**Kick-off: stone engraving router with a lowered table**

Monument masons and sign carvers are asking for a machine that cuts lettering and reliefs into granite and marble, from thin plaques to thick blocks. We will build one: a three-axis stone engraving router with a lowered table. Plan for 60 machines a year.

**What it must do**
- Working field 900 x 1800 x 600 mm. Speed 20 m/min across and along, 5 m/min vertically.
- Carry stones up to 600 mm thick and 2,000 kg, spread over the table. Customers own clamps for 14 mm T-slots to DIN 650.
- Spindle 5.5 kW at 24,000 rpm, for tools with a 10 mm shank.
- Cutting force 500 N at the tool tip, along or across the table. The tip should yield no more than 0.2 mm under it.
- The spindle must not drop when the power fails.

**Where it stands**
- Floor space 2.0 x 3.5 m with everything open and at any end of travel, not counting leads on the floor. Height 2.7 m.
- Mass up to 1,700 kg, for the lifting gear that masons have.
- Stones come in from the front, through a clear width of at least 1.0 m.
- Daily work in water and abrasive slurry. The water must stay in the machine and leave by a 50 mm hose.

**What it connects to**
- Our control cabinet, which stands apart: 380 V three-phase, 7.5 kW, one keyed heavy-duty connector, size 16B.
- Tool water at 1.5 bar and a clean cooling loop, both in 8 mm tube.

**How we make things**
We have sheet-metal, welding, sawing, turning and medium-sized milling shops, printers, and paint and powder lines. Suppliers cover large machining, castings, gears, heat treatment, plating, mouldings, springs, electronics and standard motion parts.

Please come back with a layout, the sums behind it and an honest list of what still needs testing.

**Design reasoning**

## A 600 mm stone sets the layout

The tool must pass over a 600 mm block and also reach the table, so something has to stand high. The first question is what moves.

A moving table loses on floor space. A 2,020 mm table with 1,800 mm of travel sweeps 3,820 mm, and the limit is 3,500 mm. It would also have to accelerate 2,000 kg of stone. The stone stays still and a bridge moves.

The second question is where the bridge runs. With rails at table level, the beam's centre stands 813 mm above them to clear the stone, and the rails lie in the slurry. I raise two side walls instead. The rail tops are 852 mm above the floor and the beam's centre is at 1,100 mm, only about 250 mm higher. The table lies low between the walls, at 287 mm.

## Walls, bed and mass

Each wall is a 190 x 230 x 8 mm steel tube on two legs and a post. Filling the two top tubes with concrete would damp them, but 0.174 x 0.214 x 2.73 m x 2 x 2,400 kg/m³ adds 490 kg. On a machine estimated at 1,400 kg, that breaks the 1,700 kg limit. The tubes stay empty.

Five 120 x 80 x 8 mm cross members carry the table. With 20,000 N spread evenly, the planks bring up to about 5,200 N onto one of them, over 1,180 mm. It sags 5FL³/384EI = 0.19 mm, at 11 MPa.

At 60 machines a year, sawn tube and laser-cut plate, welded together, need no patterns. Welding distorts them, so the seats for rails, racks and table are welded on as flat bar. After stress relief, a gantry mill cuts all the seats of the frame in one set-up, and those of the bridge in another. Rails and racks are screwed against milled shoulders.

## Keeping the water in

The tank is folded 2 mm stainless sheet, TIG welded, 3 mm clear of each wall to take up the weldment's errors. Five aluminium planks with 14 mm T-slots lie on 25 short bearers, so slurry flushes between them to a 50 mm spigot. A rubber washer seals each table screw where it passes the tank floor.

A fixed front wall would have to be as high as the tank's jambs, 688 mm, and every stone would be lifted over it. I fix only the lowest strip, up to 355 mm, and hinge a gate above it. The opening is 1,120 mm wide. The gate weighs about 10 kg with its centre 0.18 m from the hinge, so it needs 18 N m. Two 10 N m torque hinges would barely hold it: they can be 20% weak when new, which leaves 16 N m, and they slacken with wear, and the gate would drop on hands or shins. I fit three. Even weak ones give 24 N m, and a quarter of that can wear away before the gate sinks and they have to be changed. The gate is stiffer to move for it: lifting it from level takes (30 + 18) / 0.39 = about 120 N at the handles.

## Beam and head against 500 N

The worst case for the beam is 500 N along the table with the tool at table height, 813 mm below the beam's centre. The beam is a 160 x 320 x 8 mm tube with welded end plates. Half the torque goes to each side: 203 N m x 0.72 m / GJ gives 0.02 mm at the tip.

The same force puts 500 x 938 / 250 / 2 = 940 N on each lower X block. Across the table the blocks stand only 130 mm apart, and each takes 500 x 993 / 130 / 2 = 1,900 N. Size 25 blocks are rated above 20 kN.

The Z slide is the soft part. Its plate alone, 43 mm steel with a channel for the screw, has I = 0.96 million mm⁴. Between upper clamp and lower blocks it would bend 500 x (700³ − 456³) / 3EI = 0.2 mm, which is the whole allowance. Two bolted 12 x 110 mm steel ribs raise I to about 14 million mm⁴ if they act as one with the plate. The saddle, a 25 mm aluminium plate, gets ribs too. I estimate 0.08 mm for saddle and slide together, still to be tested.

## Drives

Long ball screws are out for X and Y. At 5 mm lead, 20 m/min needs 4,000 rpm, and a 25 mm screw 2 m long whips at roughly 800 rpm. Racks do not whip.

All axes use the same size of 8.5 N m stepper, which gives 6.5 N m at a crawl and still 3 N m at 1,000 rpm. Straight onto a pinion of 15.9 mm radius even 6.5 N m makes only 370 N. A 5:1 toothed belt makes 3 x 5 / 0.0159 x 0.9 = 850 N, and 1,000 rpm gives 20 m/min.

- **Y:** a motor at each end keeps the bridge square. With the head at one side and 1 m/s², the nearer motor needs 407 N of cutting force and 263 N of inertia, 670 N against 850 N.
- **X:** 500 N plus 170 kg x 1 m/s² is 670 N against 850 N.
- **Z:** a 25 x 5 mm ball screw, driven directly, gives 3,300 N. The 85 kg slide and 500 N of cutting need about 1,400 N. The weight turns the screw back with 0.7 N m, and the motor's 4 N m spring brake holds it.

A pinion at a fixed centre would rattle by its backlash. Each reducer therefore swings on a pivot, and a 750 N spring (88 N/mm x 8.5 mm) presses the pinion into the rack. On X it holds mesh to 750 x 122 / (0.386 x 80 + 15.9) = 1,950 N. The drive's peak is 1,800 N.

A reducer that swings can't be screwed down hard. With 0.2 mm of play under the flanges of its three bushes, the helical teeth would make 0.2 x tan 19.5° = 0.07 mm of lost motion, a third of what the tip may yield. A 150 N wave washer under each flange presses the reducer down instead. Together they give 450 N, and at 850 N of feed the teeth lift with 850 x tan 19.5° = 300 N. At the 1,800 N peak they lift with 640 N, which is too much. Before release the drivers have to hold the peak to 1,000 N (355 N of lift) and still give 850 N at full speed. That alone is not enough: on X the bush nearest the mesh takes about 0.6 of the lift, 215 N against its washer's 150 N. Stronger washers have to be chosen, and their friction and the tilt from the feed force worked out.

Reducer bodies are milled from aluminium plate. Pinion shafts are 42CrMo4, turned, hobbed, induction hardened and ground. The 180 belt guards a year are printed in PETG, too few for a mould.

## Covers and bought parts

Covers are 1.5 mm sheet, laser cut, folded and powder coated. The head's sides are punched because they need louvres. The spindle shield is stainless because it goes down into the spray.

Rails, blocks, racks, ball screw, bearings, pulleys, motors, spindle with ER25 collet, chains, switches, hinges and fittings are bought.

## Leads and water

One size 16B socket sits in a sealed terminal box on the left wall, and twelve cables leave it by glands. Four 8 mm water unions have a separate bracket, lower and half a metre behind. Three cable chains serve Y, X and Z. A hand pump oils the three racks and the ball nut.

## Building and servicing it

Weld, stress relieve, mill and paint the frame. Fit tank, gate and table, then Y rails and racks. Lower the bridge onto its carriages: one dowel sits in a hole and the other in a slot, so the bridge is free in its length. Add the head, then the reducers built on the bench, then chains, leads and covers.

For service the bridge covers lift off, the head's left side unscrews, and the spindle leaves its clamps downward.

## Check against the brief

The brush skirt against spray is not yet in the model that follows. It, the unfinished sum for the tip and the other open points hold up the release.

- **Field:** met. The tip works from 5 to 605 mm above the table.
- **Speeds:** met by calculation, at 1,000 motor rpm.
- **Stone 600 mm thick:** met, but the tip clears it by only 5 mm and the drip tray by 9 mm. Clamps must stay below the stone's top.
- **2,000 kg spread:** met. Cross members sag up to 0.19 mm and planks about 0.05 mm.
- **T-slots, 10 mm shank, spindle power and speed:** met.
- **500 N:** drives met. **0.2 mm at the tip:** missed on paper, and still to be tested. Beam, saddle and slide add up to 0.1 mm, and a 10 mm steel shank standing 37 mm out of its collet bends another 0.08 mm, before the give of carriages, blocks and joints. For heavy cuts the manual must therefore prescribe a carbide shank, which bends only 0.03 mm but is brittle, and one such cutter must join the parts list, which has only a steel one. Whether the rest fits into the 0.07 mm then left has to be worked out, and so does the whole sum for force across the table.
- **No drop at power failure:** met, 4 N m against 0.7 N m.
- **Floor space:** met, 1.80 x 3.10 m with the gate swinging and the bridge at the back. **Height:** met, 2.42 m with the Z chain at its highest.
- **Mass:** met on paper. First estimated at 1,400 kg; the drawn parts add up to about 1,500 kg, against 1,700 kg. To be weighed.
- **Front opening:** met, 1,120 mm.
- **Water kept in:** to be tested at the gate's foam seal, and missed for spray from tall stones: a 600 mm stone stands 192 mm above the gate and 337 mm above the tank's rear wall. A brush skirt round the spindle must catch the spray at the tool, though it hides the cut. How it opens for a change of tool, and how it passes clamps and the parked tool-height sensor, has to be worked out; its hold at a stone's edges has to be tested. **Drain, water tubes, connector:** met. **Supply:** not shown. 5.5 kW at the spindle's shaft and 4 x 48 V x 6 A = 1.2 kW for the steppers leave 0.8 kW of the 7.5 kW for all losses, which must be added up from the makers' data.

Weak spots, which I accept unless marked open:
- The fixed strip stands 68 mm above the table, so stones are lifted in, not slid.
- Open: rails are bare, with wipers as their only seals, and the blocks are greased by hand. Either bellows or scrapers are added, or the wipers' life in slurry is proved first.
- Open: the mesh spring has little in hand over the drive's peak.
- Open: the wave washers rub when a reducer swings. At a friction of 0.15 that keeps about a sixth of the mesh spring's moment from the pinion as it follows the rack. On X it then follows only up to 1,950 x 5/6 = about 1,600 N, short of the drive's peak, and play can open there until the load drops. The 1,000 N limit in the drivers would cure this and the point above.
- Laser-cut edges on the tank, gate and trays need breaking by hand.

design.py (build123d, millimetres) builds the pieces and their assembly, and ends with product, the parts list, where each made piece names the folder of its shop programs. Its other words: bodies: what moves as one, the first standing still; joins: how the copies of a body hold; joints: a tree, each at 0 in the pose drawn; stops: copies that meet at the end of a range; couples: gears, screws, belts and cables; springs: their two ends; cables: drawn only; order: each copy with the way it comes from, and how far; show: about six seconds of the product at work; carries: the load of its use; yearly: how many are made in a year; spec: the ratings, loads, sizes and flows of such a product; drives: what moves each axis; tools: tool points with their payload. Part 1 of 5:

FILE: design.py
"""Stone engraving router with a lowered table, 900 x 1800 x 600 mm. Its control cabinet stands apart and is left out."""

from functools import cache
from math import acos, asin, atan, cos, degrees, hypot, pi, radians, sin, sqrt, tan

from build123d import *


RIGHT, LEFT, BACK, FRONT, UP, DOWN = (1, 0, 0), (-1, 0, 0), (0, 1, 0), (0, -1, 0), (0, 0, 1), (0, 0, -1)
SIDES = (1, -1)


def row(count, pitch, middle=0):
    return [middle + (k - (count - 1) / 2) * pitch for k in range(count)]


def grid(xs, ys, zs):
    """Every combination of the coordinates, each a number or a list."""
    xs, ys, zs = (v if isinstance(v, (list, tuple)) else [v] for v in (xs, ys, zs))
    return [(x, y, z) for x in xs for y in ys for z in zs]


# ISO metric threads, clearance holes and counterbores
PITCH = {3: 0.5, 4: 0.7, 5: 0.8, 6: 1, 8: 1.25, 10: 1.5, 12: 1.75}
CLEAR = {3: 3.4, 4: 4.5, 5: 5.5, 6: 6.6, 8: 9, 10: 11, 12: 13.5}
COUNTERBORE = {6: 11, 8: 15}
PIPE_D, PIPE_PITCH = 13.16, 1.337  # G1/4
SHEET_T = 1.5

# Travel, and where the axes stand
X_TRAVEL, Y_TRAVEL, Z_TRAVEL = 900, 1800, 600  # the working field
X_OVERRUN, Y_OVERRUN, Z_OVERRUN = 10, 20, 5  # from the field's edge, where a switch trips, to the buffer
HEAD_X, CARRIAGE_Y, Y_MIDDLE, Z_RISE = -65, 1165, 1305, 82

# Welded frame: y = 0 at the front of the legs
# Frame and bridge go out for stress relief and to a gantry mill, which cuts all the seats of each in one set-up; here each seat has a program of its own
WALL_X, WALL_W, WALL_TOP = 685, 190, 815
WALL_IN, WALL_OUT = WALL_X - WALL_W / 2, WALL_X + WALL_W / 2
TUBE_H, TUBE_R = 230, 10
TUBE_T, LIGHT_T = 8, 6  # tube walls
WALL_L, WALL_Y = 2730, 1265
WALL_Z = WALL_TOP - TUBE_H
WALL_FRONT = WALL_Y - WALL_L / 2
LEG_YS = (115, 1895)
BED_Y = sum(LEG_YS) / 2
LOW_H, BED_TOP, POST_W = 120, 265, 100
LOW_L = LEG_YS[1] - LEG_YS[0] - TUBE_H
BAY_L, BAY_H = (LOW_L - POST_W) / 2, WALL_Z - BED_TOP
BAY_YS = row(2, BAY_L + POST_W, BED_Y)
CROSS_YS, CROSS_H = row(5, 470, BED_Y), 80
CROSS_Z = BED_TOP - LOW_H + CROSS_H / 2
TABLE_SEAT_L, TABLE_SEAT_W, TABLE_SEAT_T = 1120, 60, 10
TIE_Y, TIE_Z = 2560, 700  # rear tie
FOOT_T, TOE_L, TOE_W, ANCHOR_D = 12, 80, 116, 22
GUSSET_L, GUSSET_H, GUSSET_GAP = 72, 120, 100
END_W, END_H, END_T = 186, 353, 8
STRIP_W, STRIP_T = 25, 3
STRIP_SCREW_X, STRIP_SCREW_YS = 16, row(7, 440)
PANEL_X, PANEL_GAP, PANEL_BORDER, PANEL_SLOPE, PANEL_RISE = 754, 2, 34, 18, 10
TAB_W, TAB_T, PANEL_SCREW_ZS = 30, 6, row(2, 284)
PANEL_SCREW_YS = row(2, BAY_L - TAB_W)
CAP_FACE_W, CAP_FACE_H, CAP_CHAMFER, CAP_DEPTH, CAP_Z = 146, 341, 22, 59, 580
CAP_SCREWS = grid(row(2, 116), 0, (620, 765))
STANDOFF_L = 50
CAP_Y = -END_T - STANDOFF_L - SHEET_T
HOOD_W, HOOD_L, HOOD_H, HOOD_T, HOOD_LIP = 183, 150, 124, 3, 36
REAR_HOOD_L = 70  # the bridge covers stop 30 mm short of every hood, clear of a finger (ISO 13854)
HOOD_TOP = WALL_TOP + STRIP_T + HOOD_H
HOOD_SCREWS = grid(row(2, 110), 0, HOOD_TOP - 24)

# Tank, table and gate
TANK_T, LINER_TOP, LINER_LIP = 2, 870, 14
TANK_L, TANK_BACK_H, TANK_GAP = 2180, 315, 3  # the gap at each wall takes up the weldment's errors
TANK_X, TANK_Z = WALL_IN - TANK_GAP, CROSS_Z + CROSS_H / 2 + TABLE_SEAT_T
LINER_FRONT, LINER_BACK = 55, 2475
LINER_SCREW_YS, LINER_SCREW_Z = row(8, 340), WALL_TOP + 14
DRAIN_Y, DRAIN_D, DRAIN_BORE, DRAIN_L, STRAINER_D = 2100, 50, 44, 80, 64  # behind the table, where a hand reaches it
PLANK_W, PLANK_H, PLANK_L, PLANK_WALL, PLANK_Y = 220, 30, 2020, 4, 1025
PLANK_XS = row(5, PLANK_W + 2)
SLOT_W, SLOT_LIP, SLOT_FOOT, SLOT_DEPTH = 14, 14, 24, 23  # DIN 650
BEARER_W, BEARER_H, BEARER_L = 50, 20, 170  # one under each table screw, so that slurry is flushed between them to the drain
GASKET_D, GASKET_BORE, GASKET_T, RECESS_D, RECESS_DEPTH = 22, 7.5, 3, 26, 2.4  # a rubber washer round each table screw, squeezed 20 %
BEARER_Z = TANK_Z + TANK_T
TABLE_TOP = BEARER_Z + BEARER_H + PLANK_H
SETTER_AT, SETTER_D = (-525, 1990, TABLE_TOP), 50  # the tool-height sensor is set on the stone by hand, and waits outside the field
SETTER_LEAD, GROMMET_D = (-430, TANK_L, TANK_Z + TANK_BACK_H - 25), 8
SILL_Z, SILL_TOP, JAMB_W, JAMB_TOP = 150, 355, 26, 688
SEAL_W, SEAL_T, SEAL_GAP = 8, 4.5, 3  # foam, squeezed by a third
GATE_W, GATE_TOP, GATE_LIP = 1172, 695, 34
GATE_Y = -2 * TANK_T - SEAL_GAP
RIB_L, RIB_Z, STILE_L, STILE_XS = 1100, 40, 285, row(2, 980)  # angles inside the gate keep it flat on its seal
HINGE_Y, HINGE_Z, HINGE_XS = GATE_Y - 6, 340, row(3, 345)  # two would let the gate drop once they are worn
HINGE_W, HINGE_LEAF, HINGE_T, HINGE_SCREW_XS, HINGE_SCREW_Z = 86, 37, 5, row(3, 28), 24
PACKER_T = TANK_T + SEAL_GAP
HANDLE_XS, HANDLE_Y, HANDLE_SPAN, HANDLE_H = row(2, 584), 13, 128, 46
LATCH_X, LATCH_Z, BOLT_D, BOLT_RISE, BOLT_THROW, BOLT_HOLE_D = 545, 662, 8, 8, 20, 10.5
BOLT_NOSE_D, BOLT_NOSE_L = 3, 10  # the tapered nose draws the gate onto its seal
LATCH_SCREWS = grid(-8, 0, row(2, 28))

# Size 25 profile rail and its narrow block (HGR25, HGH25CA)
RAIL_W, RAIL_H, RAIL_PITCH, RAIL_GRIP, RAIL_HOLE_D = 23, 22, 60, 13, 7
GUIDE_H, BLOCK_W, BLOCK_L, BLOCK_LIFT, BLOCK_HOLES = 40, 48, 84, 5.5, row(2, 35)
Y_RAIL_L, X_RAIL_L, Z_RAIL_L = 2440, 1240, 1020
SHOULDER_H = 3  # every rail and rack is screwed down against a milled shoulder

# Right-hand helical rack and left-hand pinion: 100 mm a turn
MODULE, TEETH, PRESSURE = 1.5, 20, 20
BACKLASH = 0.1  # as drawn; the mesh spring takes it up, so that both flanks bear
TOOTH_PITCH = 5
HELIX = degrees(acos(pi * MODULE / TOOTH_PITCH))
PINION_R = TEETH * TOOTH_PITCH / (2 * pi)
RACK_W, RACK_H, RACK_HOLE_X, RACK_HOLE_PITCH, RACK_GRIP = 20, 22, 12, 150, 13
Y_RACK_L, X_RACK_L = 2400, 1050
RACK_BACK = PINION_R + RACK_H - MODULE  # from the pinion's axis

# Stops, switches and their dogs
STOP_W, STOP_T, STOP_H, STOP_AXIS, STOP_SCREW_XS, STOP_GRIP = 40, 20, 34, 18, row(2, 26), 26
BUFFER_D, BUFFER_L, BUFFER_STUD = 30, 25, 18
SWITCH_D, SWITCH_L, SWITCH_GAP = 12, 62, 2  # flush M12 x 1 inductive switch, set to half its range; a dog at each end of the field passes it sideways
DOG_T, DOG_H, Z_DOG_T, Z_DOG_H, DOG_L, DOG_FOOT_L, DOG_FOOT_H, DOG_SCREWS = 12, 27, 10, 72, 30, 70, 8, row(2, 52)
DOG_SPREAD = DOG_L + 2  # a dog's edge stands 1 mm outside the field
SWITCH_H = SHOULDER_H + DOG_H + SWITCH_GAP  # three ranges clear of the rack

# Belt reducer, 5:1, one at each rack. z = 0 on the plate that carries it
DECK_T = 20
BEARING_BORE, BEARING_D, BEARING_W, INNER_RING_D, OUTER_SHOULDER_D = 20, 52, 15, 30, 45  # 6304
BODY_H, BODY_HALF, TAIL_HALF, TAIL_FROM, TAIL_TO, LUG_AT, LUG_HALF = 60, 34, 62, 80, 175, 80, 13
PROUD, SPAN_L, NECK_D = 0.5, 27, 27  # an outer ring stands proud of its bore, so that the retainer clamps it
RETAINER_Z = BODY_H + PROUD
SEAT_Z = RETAINER_Z - SPAN_L - 2 * BEARING_W
PINION_Z = -DECK_T - GUIDE_H + 2
RETAINER_W, RETAINER_T, RETAINER_HOLES = 60, 5, row(2, 46)
BELT_PITCH, BELT_W, BELT_T, BIG_TEETH, SMALL_TEETH, CORD_DEPTH, CENTRES = 5, 15, 1.2, 90, 18, 0.57, 127  # HTD 550-5M
BIG_R, SMALL_R = (n * BELT_PITCH / (2 * pi) - CORD_DEPTH for n in (BIG_TEETH, SMALL_TEETH))
GROOVE_D, GROOVE_DEPTH, PULLEY_W, HUB_D, HUB_L = 3.3, 2.2, 17, 38, 16
PULLEY_Z = RETAINER_Z + HUB_L
END_THREAD, END_WASHER_D, END_WASHER_T = 16, 30, 5
KEY_W, KEY_L, KEY_SEAT, KEY_WAY = 6, 28, 3.5, 2.8  # DIN 6885
MOTOR_KEY_W, MOTOR_KEY_L, MOTOR_KEY_SEAT, MOTOR_KEY_WAY, MOTOR_KEY_Z = 5, 25, 3, 2.3, -22  # DIN 6885
POST_D, POST_L, MOUNT_T, MOUNT_L, JACK_L = 14, 46, 8, 104, 16
POSTS = grid(row(2, 104), row(2, 70, CENTRES), 0)
MOUNT_TOP = BODY_H + POST_L + MOUNT_T
GUARD_RADII, GUARD_H, GUARD_T, GUARD_SKIRT, GUARD_NOTCH, GUARD_PLAY = (76, 23), POST_L - 0.4, 2.4, 4.8, (20, 13.2), 0.2
GUARD_POSTS, GUARD_LID_T, GUARD_LID_EAR, MOTOR_ROOM = [p for p in POSTS if p[1] < CENTRES], 2, 10, (90, 98)
BUSHES = [(0, -LUG_AT, 0), (LUG_AT, 0, 0), (-40, CENTRES, 0)]  # one of the first two is the pivot
LUG_BORE, PIVOT_D, GUIDE_D, BUSH_FLANGE_D, BUSH_FLANGE_T, SPIGOT_L, LINING_L = 18, 16, 15, 26, 2, 5, 25
PIVOT_PLAY, BUSH_BORE, PILOT_PLAY = 0.03, 8.2, 0.1
WAVE_D, WAVE_BORE, WAVE_H = 25, 16.2, 1.2  # a wave washer under each bush's flange, drawn flat; it takes up the end play, and the reducer still swings with the bush screws tight
BUSH_L = BODY_H + WAVE_H
SPRING_D, SPRING_WIRE, SPRING_L, SPRING_FREE, SPRING_COILS = 21, 4, 40, 48.5, 6  # 750 N: a pinion stays in mesh up to 1950 N
SPRING_X, SPRING_Y, SPRING_SEAT = -42, 50, 22
SPRING_GUIDE_D, SPRING_GUIDE_L, SPRING_GUIDE_T, TENSION_L = 12, 20, 4, 40
SPRING_GAP = 9  # the block is screwed down with the spring slack; the tension screw then sets it
SPRING_BLOCK = SPRING_L + SPRING_GUIDE_T + SPRING_GAP + STOP_T / 2
MOTOR_W, MOTOR_HOLES, MOTOR_PILOT, MOTOR_SHAFT, MOTOR_SHAFT_L, MOTOR_FLANGE = 86, row(2, 69.6), 73, 14, 37, 10  # NEMA 34
MOTOR_L, BRAKE_L, LEAD_Z, LEAD_Y = 118, 45, 100, 53

# Y axis. Carriage coordinates start on the pinion's axis, x to the right
SEAT_W, SEAT_T, SEAT_L, SEAT_X = 130, 15, 2480, 687
SEAT_TOP = WALL_TOP + SEAT_T
SEAT_PROUD = 2  # what the mill takes off a seat
Y_RAIL_X, Y_PINION_X, Y_STOP_X, Y_DOG_X, Y_PINION_Y = 645, 700, 692, 745, 990
Y_SHOULDER_XS = (Y_RAIL_X - RAIL_W / 2 - SEAT_X, Y_PINION_X + RACK_BACK - SEAT_X)
DECK_TOP = SEAT_TOP + GUIDE_H + DECK_T
COVER_IN, COVER_OUT, COVER_L, COVER_Z, COVER_STEP, COVER_LOW, COVER_HIGH, COVER_CHAMFER = 596, 850, 610, 875, 280, 393, 525, 28
COVER_Y = CARRIAGE_Y - COVER_L / 2
BUMPER_W, BUMPER_T, BUMPER_TOP, BUMPER_TONGUE = 172, 10, 55, (76, 4)
BUMPER_SCREW_XS, COVER_SCREWS = row(2, 50), grid(row(2, 144), 0, (-7, 42))
CARRIAGE_L = COVER_L - 2 * SHEET_T - 2 * BUMPER_T
CARRIAGE_XS = (606, 846)
Y_BLOCK_YS, Y_STRIKER_YS, Y_SWITCH_Y = row(2, 470, CARRIAGE_Y), row(2, 444, CARRIAGE_Y), 915
Y_RANGE = row(2, Y_TRAVEL + 2 * Y_OVERRUN, Y_MIDDLE - CARRIAGE_Y)
Y_STOP_YS = [y + end + s * (STOP_T + BUFFER_L) - Y_MIDDLE for y, end, s in zip(Y_STRIKER_YS, Y_RANGE, (-1, 1))]
Y_DOG_YS = row(2, Y_TRAVEL + DOG_SPREAD, Y_SWITCH_Y - CARRIAGE_Y)
FAN_W, FAN_T, FAN_HOLES, FAN_Y, FAN_Z = 140, 25, row(2, 124.5), 120, 165
GRILLE_R, GRILLE_SLOT, GRILLE_YS = 67, 8, row(12, 11)  # guards the fan from inside

# Bridge
BEAM_W, BEAM_H, BEAM_L, BEAM_R, BEAM_FRONT = 160, 320, 1560, 12, 1225
BEAM_END_T, BEAM_END_STEP, BEAM_HOLE_D = 8, 2, 70
RISER_W, RISER_L, RISER_H, RISER_X = 120, 230, 50, 720
RISER_BOLTS, RISER_DOWELS, DOWEL_D = grid(row(2, 70), row(2, 196), 0), grid(0, row(2, 196), 0), 10
DOWEL_TIGHT, DOWEL_EASY, DOWEL_L, DOWEL_SLOT = 9.97, 10.03, 30, (14, 11)
BEAM_Y, BEAM_Z = BEAM_FRONT + BEAM_W / 2, DECK_TOP + RISER_H + BEAM_H / 2
X_RAIL_ZS = row(2, 250, BEAM_Z)
X_SEAT_W, X_SEAT_T = 30, 10
TOP_SEAT_W, TOP_SEAT_L = 132, 1160
TOP_SEAT_Z = BEAM_Z + BEAM_H / 2 + X_SEAT_T
X_PINION_Y, X_STOP_Y, X_DOG_Y, X_SWITCH_X = 1290, 1345, 1246, -70
X_RANGE = row(2, X_TRAVEL + 2 * X_OVERRUN, -HEAD_X)
X_STOP_XS = row(2, X_TRAVEL + 2 * (X_OVERRUN + STOP_T + BUFFER_L))
X_DOG_XS, X_SHOULDER_Y = row(2, X_TRAVEL + DOG_SPREAD, X_SWITCH_X), X_PINION_Y - RACK_BACK - BEAM_Y
DRIP_L, DRIP_W, DRIP_H, DRIP_LIP, DRIP_FLANGE = 1164, 66, 44, 30, 42
DRIP_SCREWS = grid(row(5, 270), 28, 0)

# Head. Its coordinates start at the middle of the saddle's lower front edge
SADDLE_W, SADDLE_T, SADDLE_H, NOTCH_W, NOTCH_Z, NOTCH_R = 219, 25, 1090, 86, 902, 9
HEAD_Y, HEAD_Z = BEAM_FRONT - X_SEAT_T - GUIDE_H - SADDLE_T, 940
X_BLOCK_XS, Z_RAIL_XS, Z_RAIL_Z = row(2, 130), row(2, 138), 515
Z_GROOVES = [(x + s * RAIL_W / 2, x - s * (RAIL_W / 2 + 1)) for x, s in zip(Z_RAIL_XS, (-1, 1))]  # the outer flanks are the rails' shoulders
SHELF_TOP, SHELF_BACK = TOP_SEAT_Z + GUIDE_H + DECK_T - HEAD_Z, 398
SHELF_SCREW_XS = (-90, -25, 25, 90)
KNEE_T, KNEE_L, KNEE_H, KNEE_TIP, KNEE_SCREW_YS, KNEE_SCREW_ZS = 12, 200, 450, 25, (40, 130), row(4, 120, 220)
KNEE_XS = row(2, SADDLE_W - KNEE_T)
SADDLE_RIB_D, SADDLE_RIB_H, SADDLE_RIB_SCREW_ZS = 50, 1030, (30, 120, 210, 290, 860, 920, 1018)  # as thick as a knee
SCREW_Y, SCREW_D, SCREW_LEAD, SCREW_END_D, SCREW_TOP = -28, 25, 5, 15, 868  # ball screw 2505
NUT_D, NUT_L, NUT_FLANGE_D, NUT_FLANGE_T, NUT_FLATS, NUT_CIRCLE = 40, 40, 62, 10, 48, 51  # DIN 69051
NUT_HOLES = [(NUT_CIRCLE / 2 * cos(radians(a)), NUT_CIRCLE / 2 * sin(radians(a))) for a in (-45, 0, 45, 135, 180, 225)]
HOUSING_W, HOUSING_H, HOUSING_FRONT, HOUSING_SCREWS = 66, 32, 26, grid(row(2, 52), 0, row(2, 16, 16))
END_BEARING_D, END_BEARING_W, END_RING_D, END_SHOULDER_D = 42, 12, 27, 36  # 6004 and 7004
END_RETAINER_W, END_RETAINER_HOLES = 50, row(2, 38)
RING_D, RING_BORE, RING_T = 38, 27, 10  # Z buffers
TOP_PLATE_T, TOP_PLATE_W, TOP_PLATE_YS, LEAD_HOLE_Y = 20, 130, (-73, 36, 150), 62
TOP_PLATE_SCREWS, TOP_PLATE_GRIP = grid(row(2, 34), 15, 0), 11
COUPLING_D, COUPLING_L = 40, 66
HEAD_W, HEAD_FRONT, HEAD_CHAMFER, HEAD_SEAM, HEAD_TOP, HEAD_CHIN = SADDLE_W + 2 * SHEET_T, -290, 32, -244, 1122, 287
HEAD_BACK, HEAD_SKIRT, HEAD_SLOPE = 400, 368, ((280, HEAD_TOP), (400, 940))
HEAD_CHEEK = ((-60, 228), (-60, -2), (SADDLE_T, -2))
HEAD_SCREWS = ((SADDLE_T / 2, 60), (SADDLE_T / 2, 686), (SADDLE_T / 2, 1070), (154, 428), (372, SHELF_TOP - DECK_T / 2))
HEAD_TAB_L, HEAD_TAB_W, HEAD_TAB_T, HEAD_TAB_HOLE = 30, 20, 4, 22  # the left side is screwed to tabs, and comes off for service
HEAD_TABS = [*[Pos(-SADDLE_W / 2, HEAD_SEAM - 12, z) for z in row(3, 375, 705)], *[Pos(-SADDLE_W / 2, y, HEAD_TOP - SHEET_T) * Rot(-90, 0, 0) for y in (-100, 200)],
             *[Pos(-SADDLE_W / 2, HEAD_BACK - SHEET_T, z) * Rot(180, 0, 0) for z in (480, 880)]]
LOUVRE_L, LOUVRE_W, LOUVRE_H, LOUVRE_PITCH, LOUVRE_ROWS = 76, 14, 5, 34, 5
LOUVRE_COLUMNS = ((-185, 1058), (-78, 1058), (85, 1028), (210, 1028))
LAMP_AT, LAMP_SCREW_ZS, LAMP_LEAD = (125, 752), row(2, 66), (100, 868)

# Z slide. Its coordinates start at the middle of its lower front edge
SLIDE_W, SLIDE_T, SLIDE_H, CHANNEL_W, CHANNEL_D = 186, 43, 785, 70, 19
FORK_W, FORK_Z, FORK_R = NOTCH_W + 4, 675, 11  # the slide's top passes the Z motor
SLIDE_RIB_T, SLIDE_RIB_D, SLIDE_RIB_Z, SLIDE_RIB_XS = 12, 110, 196, row(2, 140)
SLIDE_RIB_SCREW_ZS, SLIDE_RIB_GRIP = row(7, 90, 490), 28
SLIDE_Y, SLIDE_Z = SHOULDER_H - GUIDE_H - SLIDE_T, 130
Z_BLOCK_ZS, BRACKET_Z, BRACKET_SCREWS = (440, 755), 503, grid(row(2, 52), 0, (12, 28))
Z_RANGE = row(2, Z_TRAVEL + 2 * Z_OVERRUN, Z_RISE - Z_TRAVEL / 2)
Z_SWITCH_AT = (KNEE_XS[0] + Z_DOG_T / 2 + SWITCH_GAP, -30, 745)  # looks sideways out of the left rib
Z_DOG_ZS = row(2, Z_TRAVEL + DOG_SPREAD, SLIDE_Z + Z_SWITCH_AT[2] + sum(Z_RANGE) / 2)
UPPER_HOUSING_Z = SLIDE_Z + BRACKET_Z + NUT_L + Z_RANGE[1] + RING_T
LOWER_HOUSING_Z = SLIDE_Z + BRACKET_Z - NUT_FLANGE_T + Z_RANGE[0] - RING_T
SPINDLE_D, SPINDLE_Y, SPINDLE_TOP, SPINDLE_CONE, SPINDLE_NOSE, COLLET_NUT_Z, TOOL_TIP = 125, -80, 225, -122, -168, -223, -260
CLAMP_H, CLAMP_R, CLAMP_FOOT, CLAMP_LUG, CLAMP_FRONT, CLAMP_SLIT, CLAMP_ZS = 60, 75, 18, 22, -96, 3, (8, 135)
CLAMP_SCREWS, PINCH_Y, PINCH_ZS = grid(row(2, 168), 0, (13, 47)), -82, (12, 48)
COLLAR_Z, COLLAR_H, COLLAR_EAR, COLLAR_EAR_R = -108, 25, 85, 12
SHIELD_FRONT, SHIELD_CHAMFER, SHIELD_BACK, SHIELD_H = -185, 26, 34, 700
SHIELD_SCREWS = grid(0, 10, row(3, 150, 390))  # with the slide run down, all of them come out below the head cover
ARM_W, ARM_T, ARM_YS, ARM_SCREW_YS = 160, 6, (-152, -4), (-30, -85)

# Cable chains, 26 x 60 inside, and the wiring
CHAIN_W, CHAIN_H, CHAIN_INSIDE, CHAIN_PITCH, CHAIN_PAD, CHAIN_TAB = 72, 36, (60, 26), 50, 25, 3
CHAIN_R, Z_CHAIN_R = 125, 160
CHAIN_SCREW_XS, CHAIN_SCREW_Y, CHAIN_FOOT_XS = row(2, 30), 14, row(2, 90)
Z_CHAIN_Y, Z_CHAIN_TOP = 115, 1260
TRAY_W, TRAY_H, TRAY_LIP, TRAY_T, TRAY_SCREW_Z, TRAY_LANE = 83, 66, 26, 2, 52, 42
Y_CHAIN_X, Y_CHAIN_ENDS, Y_TRAY_YS = -WALL_OUT - TRAY_LANE, (1430, 1330), (430, 1490)
X_CHAIN_Y, X_CHAIN_ENDS, X_TRAY_XS = BEAM_FRONT + BEAM_W + TRAY_LANE, (15, HEAD_X + 15), (-630, 570)
Y_CHAIN_Z, X_CHAIN_Z = (top - DECK_T - CHAIN_PAD - CHAIN_H / 2 - 2 * CHAIN_R for top in (DECK_TOP, HEAD_Z + SHELF_TOP))
Y_LOOP_Y, X_LOOP_X = (sum(Y_CHAIN_ENDS) - Y_RANGE[1] - 100) / 2, (sum(X_CHAIN_ENDS) + X_TRAVEL / 2 + 100) / 2
INLET_Y, INLET_Z, CASE_W, CASE_D, CASE_T = 1200, 205, 160, 90, 4  # the terminal box on the left low beam
CASE_SCREWS, CASE_LID_SCREWS, SOCKET_X = grid(0, row(2, 90), row(2, 70)), grid(0, row(2, 144), row(2, 144)), -47
SOCKET_HOLES, SOCKET_CUT = grid(row(2, 103), 0, row(2, 32)), (86, 35)  # heavy-duty connector, size 16B
CASE_SOCKET_HOLES = [(SOCKET_X + z, -CASE_W / 2, x) for x, _, z in SOCKET_HOLES]
ENTRIES, GLAND_L = grid(row(3, -25, SOCKET_X), CASE_W / 2, row(4, -34)), 22
GLANDS = {"Spindle gland": (20, 24, 11, (4,)), "Motor gland": (16, 19, 8, (9, 5, 1, 6, 7)), "Signal gland": (12, 15, 5, (8, 0, 10, 2, 3, 11))}  # thread, across flats, bore, entries
WATER_Y, WATER_Z, INLET_W, INLET_H, INLET_T, INLET_FOOT = 1690, 175, 135, 40, 5, 80  # the water unions lie apart from the terminal box, and lower
INLET_SCREWS, UNIONS = grid(0, (38, 64), 0), grid(row(4, 24, -80), 0, 0)
EARTH_AT, CARRIAGE_EARTH, SHELF_EARTH = (0, 20, 0), (-60, 450, 0), (-84, 240, 0)
BOX_W, BOX_H, BOX_D, BOX_T, BOX_Z = 130, 260, 60, 3, 1428
BOX_POST_W, BOX_POST_FLANGE, BOX_POST_T, BOX_POST_ZS = 110, 43, 3, (77, 510)  # heights from the carriage; it passes 25 mm over the rear hood
BOX_POST_SCREWS, HORN, COVER_NOTCH = grid(row(2, 50), 0, (90, 123)), (76, 135), (76, 255)
BOX_Y = CARRIAGE_Y + CARRIAGE_L / 2 + BUMPER_T + POST_L + BOX_POST_T
BOX_SCREWS, BOX_HOLE_Z, BOX_HOLE_D, LID_SCREWS = grid(row(2, 64), 0, (-115, -45)), -82, 50, grid(row(2, 114), 0, row(2, 244))
BOX_LEADS = [(15 * cos(a), 0, 15 * sin(a)) for a in (radians(22.5 + 45 * k) for k in range(8))]
BOARD_W, BOARD_H, BOARD_T, BOARD_R, BOARD_Z, BOARD_RISE = 100, 140, 2, 3, 40, 10
BOARD_HOLES = [(x, y) for x in row(2, 88) for y in row(2, 128)]
TERMINAL_XS, TERMINAL_YS = row(2, 76), row(5, 22)

# A hand pump oils the three racks and the ball nut
PUMP_Z, PUMP_SCREWS, PUMP_OUTLETS, PUMP_HOLE_D = 162, grid(row(2, 70), 0, 0), grid(row(2, 18), 0, row(2, 18)), 40
OILER_L, OILER_THREAD, OILER_HOLE_D, Y_OILER_Y, X_OILER_X = 16, 5, 14, 188, -50
OILER_AT = [(PINION_R, Y_OILER_Y, 0), (-PINION_R, Y_OILER_Y, 0), (X_OILER_X, -PINION_R, 0)]  # over the teeth


# ---------------------------------------------------------------- Features


def block(xs, ys, zs, mode=Mode.ADD):
    with Locations((min(xs), min(ys), min(zs))):
        Box(*(abs(b - a) for a, b in (xs, ys, zs)), align=Align.MIN, mode=mode)


def boss(points, way, d, length, mode=Mode.ADD):
    with Locations(*[Plane(p, z_dir=way) for p in points]):
        Cylinder(d / 2, length, align=(Align.CENTER, Align.CENTER, Align.MIN), mode=mode)


def drill(points, way, d, depth):
    boss(points, way, d, depth, Mode.SUBTRACT)


def tap_blind(points, way, size, depth):
    """A thread of that depth, with its tap drill three pitches deeper."""
    drill(points, way, size, depth)
    drill(points, way, round(size - PITCH[size], 1), depth + 3 * PITCH[size])


def counterbore(points, way, size, thickness, grip):
    drill(points, way, CLEAR[size], thickness)
    drill(points, way, COUNTERBORE[size], thickness - grip)


def countersink(points, way, d, hole):
    with Locations(*[Plane(p, z_dir=way) for p in points]):
        Cone(d / 2, hole / 2, (d - hole) / 2, align=(Align.CENTER, Align.CENTER, Align.MIN), mode=Mode.SUBTRACT)


def lead_in(points, way, d, size=0.5):
    countersink(points, way, d + 2 * size, d)


def outline(plane, corners):
    """A closed sketch through corners (u, v) or (u, v, radius)."""
    with BuildSketch(plane) as sketch:
        Polygon(*[c[:2] for c in corners], align=None)
        for u, v, radius in (c for c in corners if len(c) == 3):
            fillet(sketch.vertices().sort_by_distance((u, v, 0))[0], radius)
    return sketch.sketch


def rounded(us, vs, radius):
    return [(us[0], vs[0], radius), (us[1], vs[0], radius), (us[1], vs[1], radius), (us[0], vs[1], radius)]


def mirrored(half):
    """A symmetric outline from its right half."""
    return half + [(-c[0], *c[1:]) for c in half[::-1]]


def bent(plane, line, t, radius=None):
    """The section of a folded sheet: one face follows line, and the metal lies to its left."""
    radius, ways = radius or t, [(Vector(b) - Vector(a)).normalized() for a, b in zip(line, line[1:])]
    near, far = [], []
    for point, a, b in zip(line, ways[:1] + ways, ways + ways[-1:]):
        shift = Vector(-a.Y - b.Y, a.X + b.X) * (t / (1 + a.dot(b)))
        turn = a.cross(b).Z
        radii = [(), ()] if abs(turn) < 1e-9 else [(radius + t,), (radius,)][:: 1 if turn > 0 else -1]
        near.append((*point, *radii[0]))
        far.append((point[0] + shift.X, point[1] + shift.Y, *radii[1]))
    return outline(plane, near + far[::-1])


def flange(plane, a, b, angle, length, t, flare=(0, 0)):
    """An edge flange on the edge a to b of a sheet that lies left of it, on plane. flare widens its far edge. Gives the flange's plane."""
    a, b = (plane.from_local_coords((*p, 0)) for p in (a, b))
    along, width = (a - b).normalized(), (a - b).length
    hinge = Axis(b + plane.z_dir * 2 * t, along)
    revolve(outline(Plane(b, along, plane.z_dir.cross(along) * -1), [(0, 0), (width, 0), (width, t), (0, t)]), hinge, angle)
    normal = plane.z_dir.rotate(Axis((0, 0, 0), along), angle)
    face = Plane(hinge.position - normal * 2 * t, along, normal)
    extrude(outline(face, [(0, 0), (width, 0), (width + flare[1], length), (-flare[0], length)]), t, normal)
    return face


def tube_section(plane, w, h, wall, radius):
    with BuildSketch(plane) as sketch:
        RectangleRounded(w, h, radius)
        RectangleRounded(w - 2 * wall, h - 2 * wall, radius - wall, mode=Mode.SUBTRACT)
    return sketch.sketch


def angle_section(plane):
    return outline(plane, [(0, 0), (STRIP_W, 0), (STRIP_W, STRIP_T), (STRIP_T, STRIP_T), (STRIP_T, STRIP_W), (0, STRIP_W)])


def belt_section(big, small):
    """Two circles at the pulleys' centres, joined by their tangents."""
    lean = asin((big - small) / CENTRES)
    a, b = (big * cos(lean), big * sin(lean)), (small * cos(lean), CENTRES + small * sin(lean))
    with BuildSketch() as sketch:
        with BuildLine():
            Line(a, b)
            ThreePointArc(b, (0, CENTRES + small), (-b[0], b[1]))
            Line((-b[0], b[1]), (-a[0], a[1]))
            ThreePointArc((-a[0], a[1]), (0, -big), a)
        make_face()
    return sketch.sketch


def turned(profile):
    """A solid of revolution about z from corners (radius, z)."""
    revolve(outline(Plane.XZ, profile), Axis.Z)


def sleeve(d, bore, length, edge=0.4):
    turned([(bore / 2, 0), (d / 2 - edge, 0), (d / 2, edge), (d / 2, length - edge), (d / 2 - edge, length), (bore / 2, length)])


def hexagon(z, across, height, mode=Mode.ADD):
    with BuildSketch(Plane.XY.offset(z)) as sketch:
        RegularPolygon(across / 2, 6, major_radius=False)
    extrude(sketch.sketch, height, mode=mode)


def rail_holes(length):
    return row(int(length - 30) // RAIL_PITCH + 1, RAIL_PITCH)


def rack_holes(length):
    return row(length // RACK_HOLE_PITCH, RACK_HOLE_PITCH)


def tray_holes(ends):
    return row(4, (ends[1] - ends[0] - 100) / 3, sum(ends) / 2)


def shifted(points, x=0, y=0, z=0):
    return [(p[0] + x, p[1] + y, p[2] + z) for p in points]


def reducer_mount(pivot, away, oiler):
    """Where a reducer's pivot, guides and spring block stand, for a pinion that yields toward away; also the sense of its swing, and the angle at which a guide stops it."""
    guides, pivot = BUSHES[:pivot] + BUSHES[pivot + 1:], Vector(BUSHES[pivot])
    sense = 1 if Vector(UP).cross(-pivot).dot(Vector(away)) > 0 else -1
    swing = degrees((LUG_BORE - GUIDE_D) / 2 / max((pivot - guide).length for guide in guides))
    seat = Vector(away[0] * (BODY_HALF - SPRING_SEAT), SPRING_Y) if away[0] else Vector(SPRING_X, TAIL_TO - SPRING_SEAT)
    stop = Pos(seat + Vector(away) * SPRING_BLOCK) * Rot(0, 0, -90 * away[0])
    return dict(pivot=pivot, guides=guides, seat=seat + (0, 0, STOP_AXIS), stop=stop, away=away, sense=sense, swing=round(swing, 2), oiler=oiler)


MOUNTS = [reducer_mount(*words) for words in zip((0, 0, 1), (LEFT, RIGHT, BACK), OILER_AT)]  # right carriage, left carriage, shelf


def reducer_holes(mount):
    drill([(0, 0, 0)], DOWN, 46, DECK_T)
    drill(BUSHES, DOWN, 8, DECK_T)
    drill([mount["pivot"]], DOWN, PIVOT_D, SPIGOT_L)
    drill([mount["oiler"]], DOWN, 6, DECK_T)
    drill([tuple((mount["stop"] * Pos(x, 0, 0)).position) for x in STOP_SCREW_XS], DOWN, 6, DECK_T)


# ---------------------------------------------------------------- Frame


def make_leg():
    with BuildPart() as leg:
        extrude(tube_section(Plane.XY, WALL_W, TUBE_H, TUBE_T, TUBE_R), WALL_Z - FOOT_T)
        drill([(0, TUBE_H / 2, 60)], FRONT, 6.5, TUBE_T)  # vent for welding
    return leg.part


def make_foot_plate():
    with BuildPart() as foot:
        half = [(TOE_W / 2, -TUBE_H / 2 - TOE_L, 6), (WALL_W / 2, -TUBE_H / 2, 6), (WALL_W / 2, TUBE_H / 2, TUBE_R)]
        extrude(outline(Plane.XY, mirrored(half)), FOOT_T, UP)
        drill([(0, -TUBE_H / 2 - TOE_L / 2, 0)], UP, ANCHOR_D, FOOT_T)  # M20 anchor
    return foot.part


def make_gusset():
    with BuildPart() as gusset:
        corners = [(0, 0), (-GUSSET_L, 0), (-GUSSET_L, 6), (-6, GUSSET_H), (0, GUSSET_H)]
        extrude(outline(Plane.YZ.offset(-FOOT_T / 2), corners), FOOT_T, RIGHT)
    return gusset.part


def top_beam(side):
    """The top of a wall, with its origin in the middle of its upper face."""
    with BuildPart() as beam:
        extrude(tube_section(Plane((0, 0, -TUBE_H / 2), RIGHT, FRONT), WALL_W, TUBE_H, TUBE_T, TUBE_R), WALL_L / 2, both=True)
        drill(grid([side * (x - WALL_X) for x in (TANK_X + STRIP_SCREW_X, WALL_OUT - STRIP_SCREW_X)], STRIP_SCREW_YS, 0), DOWN, 5, TUBE_T)
        bolt_y = GATE_Y - BOLT_RISE + (BOLT_HOLE_D - BOLT_D) / 2 - 0.1  # the gate's bolt bears on the front of its hole
        drill([(-side * WALL_W / 2, bolt_y - WALL_Y, LATCH_Z - WALL_TOP)], (side, 0, 0), BOLT_HOLE_D, TUBE_T)
        if side < 0:
            z = Y_CHAIN_Z - CHAIN_H / 2 - TRAY_T + TRAY_SCREW_Z - WALL_TOP
            drill(grid(-WALL_W / 2, [y - WALL_Y for y in tray_holes(Y_TRAY_YS)], z), RIGHT, 5, TUBE_T)
    return beam.part


def make_right_top_beam():
    return top_beam(1)


def make_left_top_beam():
    return top_beam(-1)


def make_low_beam():
    middle = BED_TOP - LOW_H / 2
    with BuildPart() as beam:
        extrude(tube_section(Plane.XZ, WALL_W, LOW_H, LIGHT_T, TUBE_R), LOW_L / 2, both=True)
        # The terminal box, its earth screw and the inlet bracket; on the right wall these holes look inward and vent the tube
        drill(shifted([*CASE_SCREWS, EARTH_AT], -WALL_W / 2, INLET_Y - BED_Y, INLET_Z - middle), RIGHT, 6, LIGHT_T)
        drill(shifted(INLET_SCREWS, -WALL_W / 2, WATER_Y - BED_Y, WATER_Z - middle), RIGHT, 6, LIGHT_T)
    return beam.part


def make_post():
    with BuildPart() as post:
        extrude(tube_section(Plane.XY, WALL_W, POST_W, LIGHT_T, TUBE_R), BAY_H)
        drill([(0, POST_W / 2, 30)], FRONT, 6.5, LIGHT_T)  # vent for welding
    return post.part


def make_cross_member():
    with BuildPart() as member:
        extrude(tube_section(Plane.YZ, LOW_H, CROSS_H, TUBE_T, TUBE_R), WALL_IN, both=True)
        drill([(0, 0, -CROSS_H / 2)], UP, 6.5, TUBE_T)  # vent for welding
    return member.part


def make_table_seat():
    """Milled in the same set-up as the Y seats, so that the table lies parallel to the rails."""
    with BuildPart() as seat:
        block(row(2, TABLE_SEAT_L), row(2, TABLE_SEAT_W), (-TABLE_SEAT_T, 0))
        drill(grid(PLANK_XS, 0, 0), DOWN, 8, TABLE_SEAT_T)
    return seat.part


def make_rear_tie():
    with BuildPart() as tie:
        extrude(tube_section(Plane.YZ, LOW_H, LOW_H, LIGHT_T, TUBE_R), WALL_IN, both=True)
        drill([(0, 0, -LOW_H / 2)], UP, 6.5, LIGHT_T)  # vent for welding
    return tie.part


def make_end_plate():
    with BuildPart() as plate:
        extrude(outline(Plane.XZ, rounded((-END_W / 2, END_W / 2), (0, END_H), 6)), END_T, FRONT)
        drill(shifted(CAP_SCREWS + HOOD_SCREWS, z=-WALL_Z), FRONT, 5, END_T)
    return plate.part


def make_y_seat():
    """Carries rail, rack, stops and dogs; its channel is milled after welding. Its holes are symmetric, so that it serves both walls."""
    dogs = [s * y + dy for s in SIDES for y in Y_DOG_YS for dy in DOG_SCREWS]
    with BuildPart() as seat:
        block(row(2, SEAT_W), row(2, SEAT_L), (-SEAT_T, SHOULDER_H))
        block(Y_SHOULDER_XS, row(2, SEAT_L), (0, SHOULDER_H), Mode.SUBTRACT)
        drill(grid(Y_RAIL_X - SEAT_X, rail_holes(Y_RAIL_L), 0), DOWN, 6, SEAT_T)
        drill(grid(Y_PINION_X + PINION_R + RACK_HOLE_X - SEAT_X, rack_holes(Y_RACK_L), 0), DOWN, 6, SEAT_T)
        drill(shifted(grid(STOP_SCREW_XS, Y_STOP_YS, 0), Y_STOP_X - SEAT_X), DOWN, 6, SEAT_T)
        drill(grid(Y_DOG_X - SEAT_X, dogs, SHOULDER_H), DOWN, 5, SEAT_T + SHOULDER_H)
    return seat.part


def make_panel_tab():
    with BuildPart() as tab:
        block((-TAB_T, 0), row(2, TAB_W), row(2, BAY_H - 2 * PANEL_GAP))
        drill(grid(0, 0, PANEL_SCREW_ZS), LEFT, 5, TAB_T)
    return tab.part


def make_side_panel():
    with BuildPart() as panel:
        edge = BAY_H / 2 - PANEL_GAP
        half = [(0, edge), (0, edge - PANEL_BORDER), (PANEL_RISE, edge - PANEL_BORDER - PANEL_SLOPE)]
        extrude(bent(Plane.XZ, half + [(x, -z) for x, z in half[::-1]], SHEET_T), BAY_L / 2 - PANEL_GAP, both=True)
        drill(grid(0, PANEL_SCREW_YS, PANEL_SCREW_ZS), RIGHT, CLEAR[5], SHEET_T)
    return panel.part


def strip(liner_holes):
    with BuildPart() as angle:
        extrude(angle_section(Plane.XZ), WALL_L / 2, both=True)
        drill(grid(STRIP_SCREW_X, STRIP_SCREW_YS, 0), UP, CLEAR[5], STRIP_T)
        if liner_holes:
            drill(grid(0, LINER_SCREW_YS, LINER_SCREW_Z - WALL_TOP), RIGHT, CLEAR[5], STRIP_T)
    return angle.part


def make_edge_strip():
    return strip(False)


def make_liner_strip():
    return strip(True)


def make_end_cap():
    """Lies on its face. Sides and top fold twice by 45 degrees and meet in mitres."""
    setback = 2 * SHEET_T * tan(radians(22.5))
    half, top = CAP_FACE_W / 2 - setback, CAP_FACE_H - setback
    slope, skirt, mitre = CAP_CHAMFER * sqrt(2) - 2 * setback, CAP_DEPTH - CAP_CHAMFER - setback, CAP_CHAMFER - 1
    with BuildPart() as cap:
        block((-half, half), (0, top), (0, SHEET_T))
        for a, b, flare in (((half, 0), (half, top), (mitre, 0)), ((half, top), (-half, top), (mitre, mitre)), ((-half, top), (-half, 0), (0, mitre))):
            facet = flange(Plane.XY, a, b, 45, slope, SHEET_T, flare)
            width = hypot(b[0] - a[0], b[1] - a[1])
            flange(facet, (width + flare[1], slope), (-flare[0], slope), 45, skirt, SHEET_T)
        drill([(x, z - CAP_Z, 0) for x, _, z in CAP_SCREWS], UP, CLEAR[5], SHEET_T)
    return cap.part


def splash_hood(length):
    """Lies on its roof; the lip at y = 0 is screwed to the end plate."""
    setback = 2 * HOOD_T
    half, lip = HOOD_W / 2 - setback, HOOD_W / 2 - 4 * setback
    with BuildPart() as hood:
        block((-half, half), (setback, length), (0, HOOD_T))
        flange(Plane.XY, (half, setback), (half, length), 90, HOOD_H - setback, HOOD_T)
        flange(Plane.XY, (-half, length), (-half, setback), 90, HOOD_H - setback, HOOD_T)
        flange(Plane.XY, (-lip, setback), (lip, setback), 90, HOOD_LIP - setback, HOOD_T)
        drill([(x, 0, HOOD_TOP - z) for x, _, z in HOOD_SCREWS], BACK, CLEAR[5], HOOD_T)
    return hood.part


def make_splash_hood():
    return splash_hood(HOOD_L)


def make_rear_splash_hood():
    return splash_hood(REAR_HOOD_L)


# ---------------------------------------------------------------- Tank, table and gate


def make_tank_floor():
    with BuildPart() as floor:
        extrude(bent(Plane.YZ, [(0, 0), (TANK_L, 0), (TANK_L, TANK_BACK_H)], TANK_T), TANK_X - TANK_T, both=True)
        drill(grid(PLANK_XS, CROSS_YS, 0), UP, 11, TANK_T)
        drill([(0, DRAIN_Y, 0)], UP, DRAIN_BORE, TANK_T)
        drill(shifted([SETTER_LEAD], z=-TANK_Z), FRONT, GROMMET_D, TANK_T)
    return floor.part


def make_right_liner():
    """Its outer face lies at x = 0, its lower front corner at the origin."""
    top, step, tail = LINER_TOP - TANK_Z - 2 * TANK_T, JAMB_TOP - TANK_Z, WALL_Z - TANK_Z
    wall = Plane((-TANK_T, 0, 0), BACK, RIGHT)
    with BuildPart() as liner:
        corners = [(0, 0), (TANK_L, 0), (TANK_L, tail, 10), (LINER_BACK, tail, 10), (LINER_BACK, top), (LINER_FRONT, top), (LINER_FRONT, step, 10), (0, step)]
        extrude(outline(wall, corners), TANK_T, RIGHT)
        flange(wall, (LINER_BACK, top), (LINER_FRONT, top), 90, LINER_LIP - 2 * TANK_T, TANK_T)
        drill(grid(0, [WALL_Y + y for y in LINER_SCREW_YS], LINER_SCREW_Z - TANK_Z), LEFT, CLEAR[6], TANK_T)
    return liner.part


def make_left_liner():
    with BuildPart() as liner:
        add(mirror(make_right_liner(), Plane.YZ, mode=Mode.PRIVATE))
    return liner.part


def make_sill():
    """The tank's fixed front, with the two jambs on which the gate shuts. z = 0 on the hinge line."""
    edge, low, mid, top = TANK_X - 1, SILL_Z - HINGE_Z, SILL_TOP - HINGE_Z, JAMB_TOP - HINGE_Z
    with BuildPart() as sill:
        extrude(outline(Plane.XZ, mirrored([(edge, low, 3), (edge, top), (edge - JAMB_W, top, 3), (edge - JAMB_W, mid, 8)])), TANK_T, FRONT)
        drill(grid([h + x for h in HINGE_XS for x in HINGE_SCREW_XS], 0, -HINGE_SCREW_Z), FRONT, CLEAR[5], TANK_T)
    return sill.part


def make_gate_seal():
    outer, low, top = GATE_W / 2 - 4, SILL_TOP - HINGE_Z - SEAL_W, JAMB_TOP - HINGE_Z
    with BuildPart() as seal:
        extrude(outline(Plane.XZ, mirrored([(outer, low, 8), (outer, top), (outer - SEAL_W, top), (outer - SEAL_W, low + SEAL_W, 4)])), SEAL_T, FRONT)
    return seal.part


def make_gate():
    """Its outer face lies at y = 0, the hinge line at z = 0."""
    top = GATE_TOP - HINGE_Z
    with BuildPart() as gate:
        extrude(bent(Plane.YZ, [(GATE_LIP, top), (0, top), (0, 1)], TANK_T), GATE_W / 2, both=True)
        drill(grid([h + x for h in HINGE_XS for x in HINGE_SCREW_XS], 0, HINGE_SCREW_Z), BACK, CLEAR[5], TANK_T)
        drill([(s * (LATCH_X + x), 0, LATCH_Z - HINGE_Z + z) for s in SIDES for x, _, z in LATCH_SCREWS], BACK, CLEAR[4], TANK_T)
        drill(grid([x for h in HANDLE_XS for x in row(2, HANDLE_SPAN, h)], HANDLE_Y - GATE_Y, top), DOWN, CLEAR[6], TANK_T)
    return gate.part


def make_gate_rib():
    with BuildPart() as rib:
        extrude(angle_section(Plane.YZ), RIB_L / 2, both=True)
    return rib.part


def make_gate_stile():
    with BuildPart() as stile:
        extrude(angle_section(Plane.XY), STILE_L / 2, both=True)
    return stile.part


def make_hinge_packer():
    """Lifts the fixed leaf to the level of the gate's face."""
    with BuildPart() as packer:
        extrude(outline(Plane.XZ, rounded(row(2, HINGE_W), (-HINGE_LEAF, -8), 3)), PACKER_T, FRONT)
        drill(grid(HINGE_SCREW_XS, 0, -HINGE_SCREW_Z), FRONT, CLEAR[6], PACKER_T)
    return packer.part


def make_drain():
    """A spigot for a 50 mm hose."""
    with BuildPart() as drain:
        boss([(0, 0, 0)], DOWN, DRAIN_D, DRAIN_L)
        drill([(0, 0, 0)], DOWN, DRAIN_BORE, DRAIN_L)
    return drain.part


def make_bearer():
    with BuildPart() as bearer:
        block(row(2, BEARER_L), row(2, BEARER_W), (0, BEARER_H))
        Hole(CLEAR[8] / 2)
        drill([(0, 0, 0)], UP, RECESS_D, RECESS_DEPTH)
    return bearer.part


def plank_section():
    """The outline and the voids of the table's profile, with two T-slots 14 to DIN 650."""
    half, slot = PLANK_W / 2, PLANK_W / 4
    t_slot = [(w / 2, PLANK_H - depth) for w, depth in ((SLOT_W, 0), (SLOT_W, SLOT_LIP), (SLOT_FOOT, SLOT_LIP), (SLOT_FOOT, SLOT_DEPTH))]
    right = [(half, 0), (half, PLANK_H), *[(slot + x, z) for x, z in mirrored(t_slot)]]
    spans = [(s * a, s * b) for s in SIDES for a, b in ((11, slot - 17), (slot + 17, half - PLANK_WALL))]
    return mirrored(right), [[c[:2] for c in rounded(span, (PLANK_WALL, PLANK_H - PLANK_WALL), 0)] for span in spans]

def make_table_plank():
    rim, voids = plank_section()
    with BuildPart() as plank:
        extrude(outline(Plane.XZ, rim), PLANK_L / 2, both=True)
        for void in voids:
            extrude(outline(Plane.XZ, void), PLANK_L / 2, both=True, mode=Mode.SUBTRACT)
        screws = grid(0, [y - PLANK_Y for y in CROSS_YS], PLANK_H)
        drill(screws, DOWN, CLEAR[8], PLANK_H)
        countersink(screws, DOWN, 18, CLEAR[8])
    return plank.part


# ---------------------------------------------------------------- Racks, stops and reducers


def rack(length):
    """Runs along y, teeth toward -x, pitch line at x = 0. A gap lies at y = 0, half way up."""
    slope, lean = tan(radians(PRESSURE)) / cos(radians(HELIX)), -RACK_W * tan(radians(HELIX))
    gap = TOOTH_PITCH / 4 + BACKLASH / 4
    tip, root = gap + MODULE * slope, gap - 1.25 * MODULE * slope
    teeth = [(x, y + dy - lean / 2) for y in row(length // TOOTH_PITCH + 5, TOOTH_PITCH) for x, dy in ((-MODULE, -tip), (1.25 * MODULE, -root), (1.25 * MODULE, root), (-MODULE, tip))]
    section = Face(Wire.make_polygon(teeth + [(RACK_H - MODULE, teeth[-1][1]), (RACK_H - MODULE, teeth[0][1])]))
    with BuildPart(mode=Mode.PRIVATE) as cuts:
        for end in SIDES:
            block((-RACK_H, RACK_H), (end * length / 2, end * (length / 2 + 30)), (-1, RACK_W + 1))
        boss(grid(RACK_HOLE_X, rack_holes(length), 0), UP, RAIL_HOLE_D, RACK_W)
        boss(grid(RACK_HOLE_X, rack_holes(length), RACK_GRIP), UP, COUNTERBORE[6], RACK_W)
    with BuildPart() as bar:
        add(Solid.extrude(section, (0, lean, RACK_W)), clean=False)
        add(cuts.part, clean=False, mode=Mode.SUBTRACT)
    return bar.part


def make_y_rack():
    return rack(Y_RACK_L)


def make_x_rack():
    return rack(X_RACK_L)


def make_stop_block():
    """Holds a buffer or a tension screw, or strikes a buffer."""
    with BuildPart() as stop:
        block(row(2, STOP_W), row(2, STOP_T), (0, STOP_H))
        counterbore(grid(STOP_SCREW_XS, 0, STOP_H), DOWN, 6, STOP_H, STOP_GRIP)
        drill([(0, -STOP_T / 2, STOP_AXIS)], BACK, 8, STOP_T)
    return stop.part


def dog(t, height):
    """Stands on z = 0, and its flag runs along y."""
    half = [(DOG_FOOT_L / 2, 0), (DOG_FOOT_L / 2, DOG_FOOT_H, 2), (DOG_L / 2, DOG_FOOT_H, 2), (DOG_L / 2, height, 2)]
    with BuildPart() as flag:
        extrude(outline(Plane.YZ, mirrored(half)), t / 2, both=True)
        drill(grid(0, DOG_SCREWS, 0), UP, CLEAR[5], DOG_FOOT_H)
    return flag.part


def make_home_dog():
    return dog(DOG_T, DOG_H)


def make_z_dog():
    return dog(Z_DOG_T, Z_DOG_H)


def make_reducer_body():
    """Swings on either of its two lugs: the one in line for Y, the one at the side for X."""
    b, lug, tip, inside = BODY_HALF, LUG_HALF, LUG_AT + LUG_HALF, 9
    corners = [(-lug, -tip, 12), (lug, -tip, 12), (lug, -b, inside), (b, -b, 10), (b, -lug, inside), (tip, -lug, 12), (tip, lug, 12), (b, lug, inside),
               *mirrored([(b, TAIL_FROM, inside), (TAIL_HALF, TAIL_FROM, 8), (TAIL_HALF, TAIL_TO, 8)]), (-b, -b, 10), (-lug, -b, inside)]
    top, lugs = [(0, 0, BODY_H)], shifted(BUSHES, z=BODY_H)
    with BuildPart() as body:
        extrude(outline(Plane.XY, corners), BODY_H, UP)
        drill(top, DOWN, BEARING_D, BODY_H - SEAT_Z)
        drill(top, DOWN, OUTER_SHOULDER_D, BODY_H)
        lead_in(top, DOWN, BEARING_D)
        drill(lugs, DOWN, LUG_BORE, BODY_H)
        lead_in(lugs, DOWN, LUG_BORE)
        tap_blind(grid(RETAINER_HOLES, RETAINER_HOLES, BODY_H), DOWN, 4, 11)
        tap_blind(shifted(POSTS, z=BODY_H), DOWN, 6, 15)
        for mount in MOUNTS:
            drill([mount["seat"]], mount["away"], SPRING_D + 2, SPRING_SEAT)
    return body.part


def pinion_section():
    """The teeth across the axis, one of them on +x."""
    pressure = atan(tan(radians(PRESSURE)) / cos(radians(HELIX)))
    base, tip, root = PINION_R * cos(pressure), PINION_R + MODULE, PINION_R - 1.25 * MODULE
    involute = lambda r: tan(acos(base / r)) - acos(base / r)
    half = lambda r: (TOOTH_PITCH / 4 - BACKLASH / 4) / PINION_R + involute(PINION_R) - involute(max(r, base))
    flank = [(root, half(base) + 0.03), (root + 0.3, half(base) + 0.006), *[(r, half(r)) for r in row(5, (tip - base) / 4, (tip + base) / 2)]]
    polar = lambda r, a: (r * cos(a), r * sin(a))
    with BuildSketch() as sketch:
        with BuildLine():
            for k in range(TEETH):
                middle, following = 2 * pi * k / TEETH, 2 * pi * (k + 1) / TEETH
                rising, falling = [polar(r, middle - a) for r, a in flank], [polar(r, middle + a) for r, a in flank[::-1]]
                Spline(rising)
                Line(rising[-1], falling[0])
                Spline(falling)
                Line(falling[-1], polar(root, following - flank[0][1]))
        make_face()
    return sketch.face()
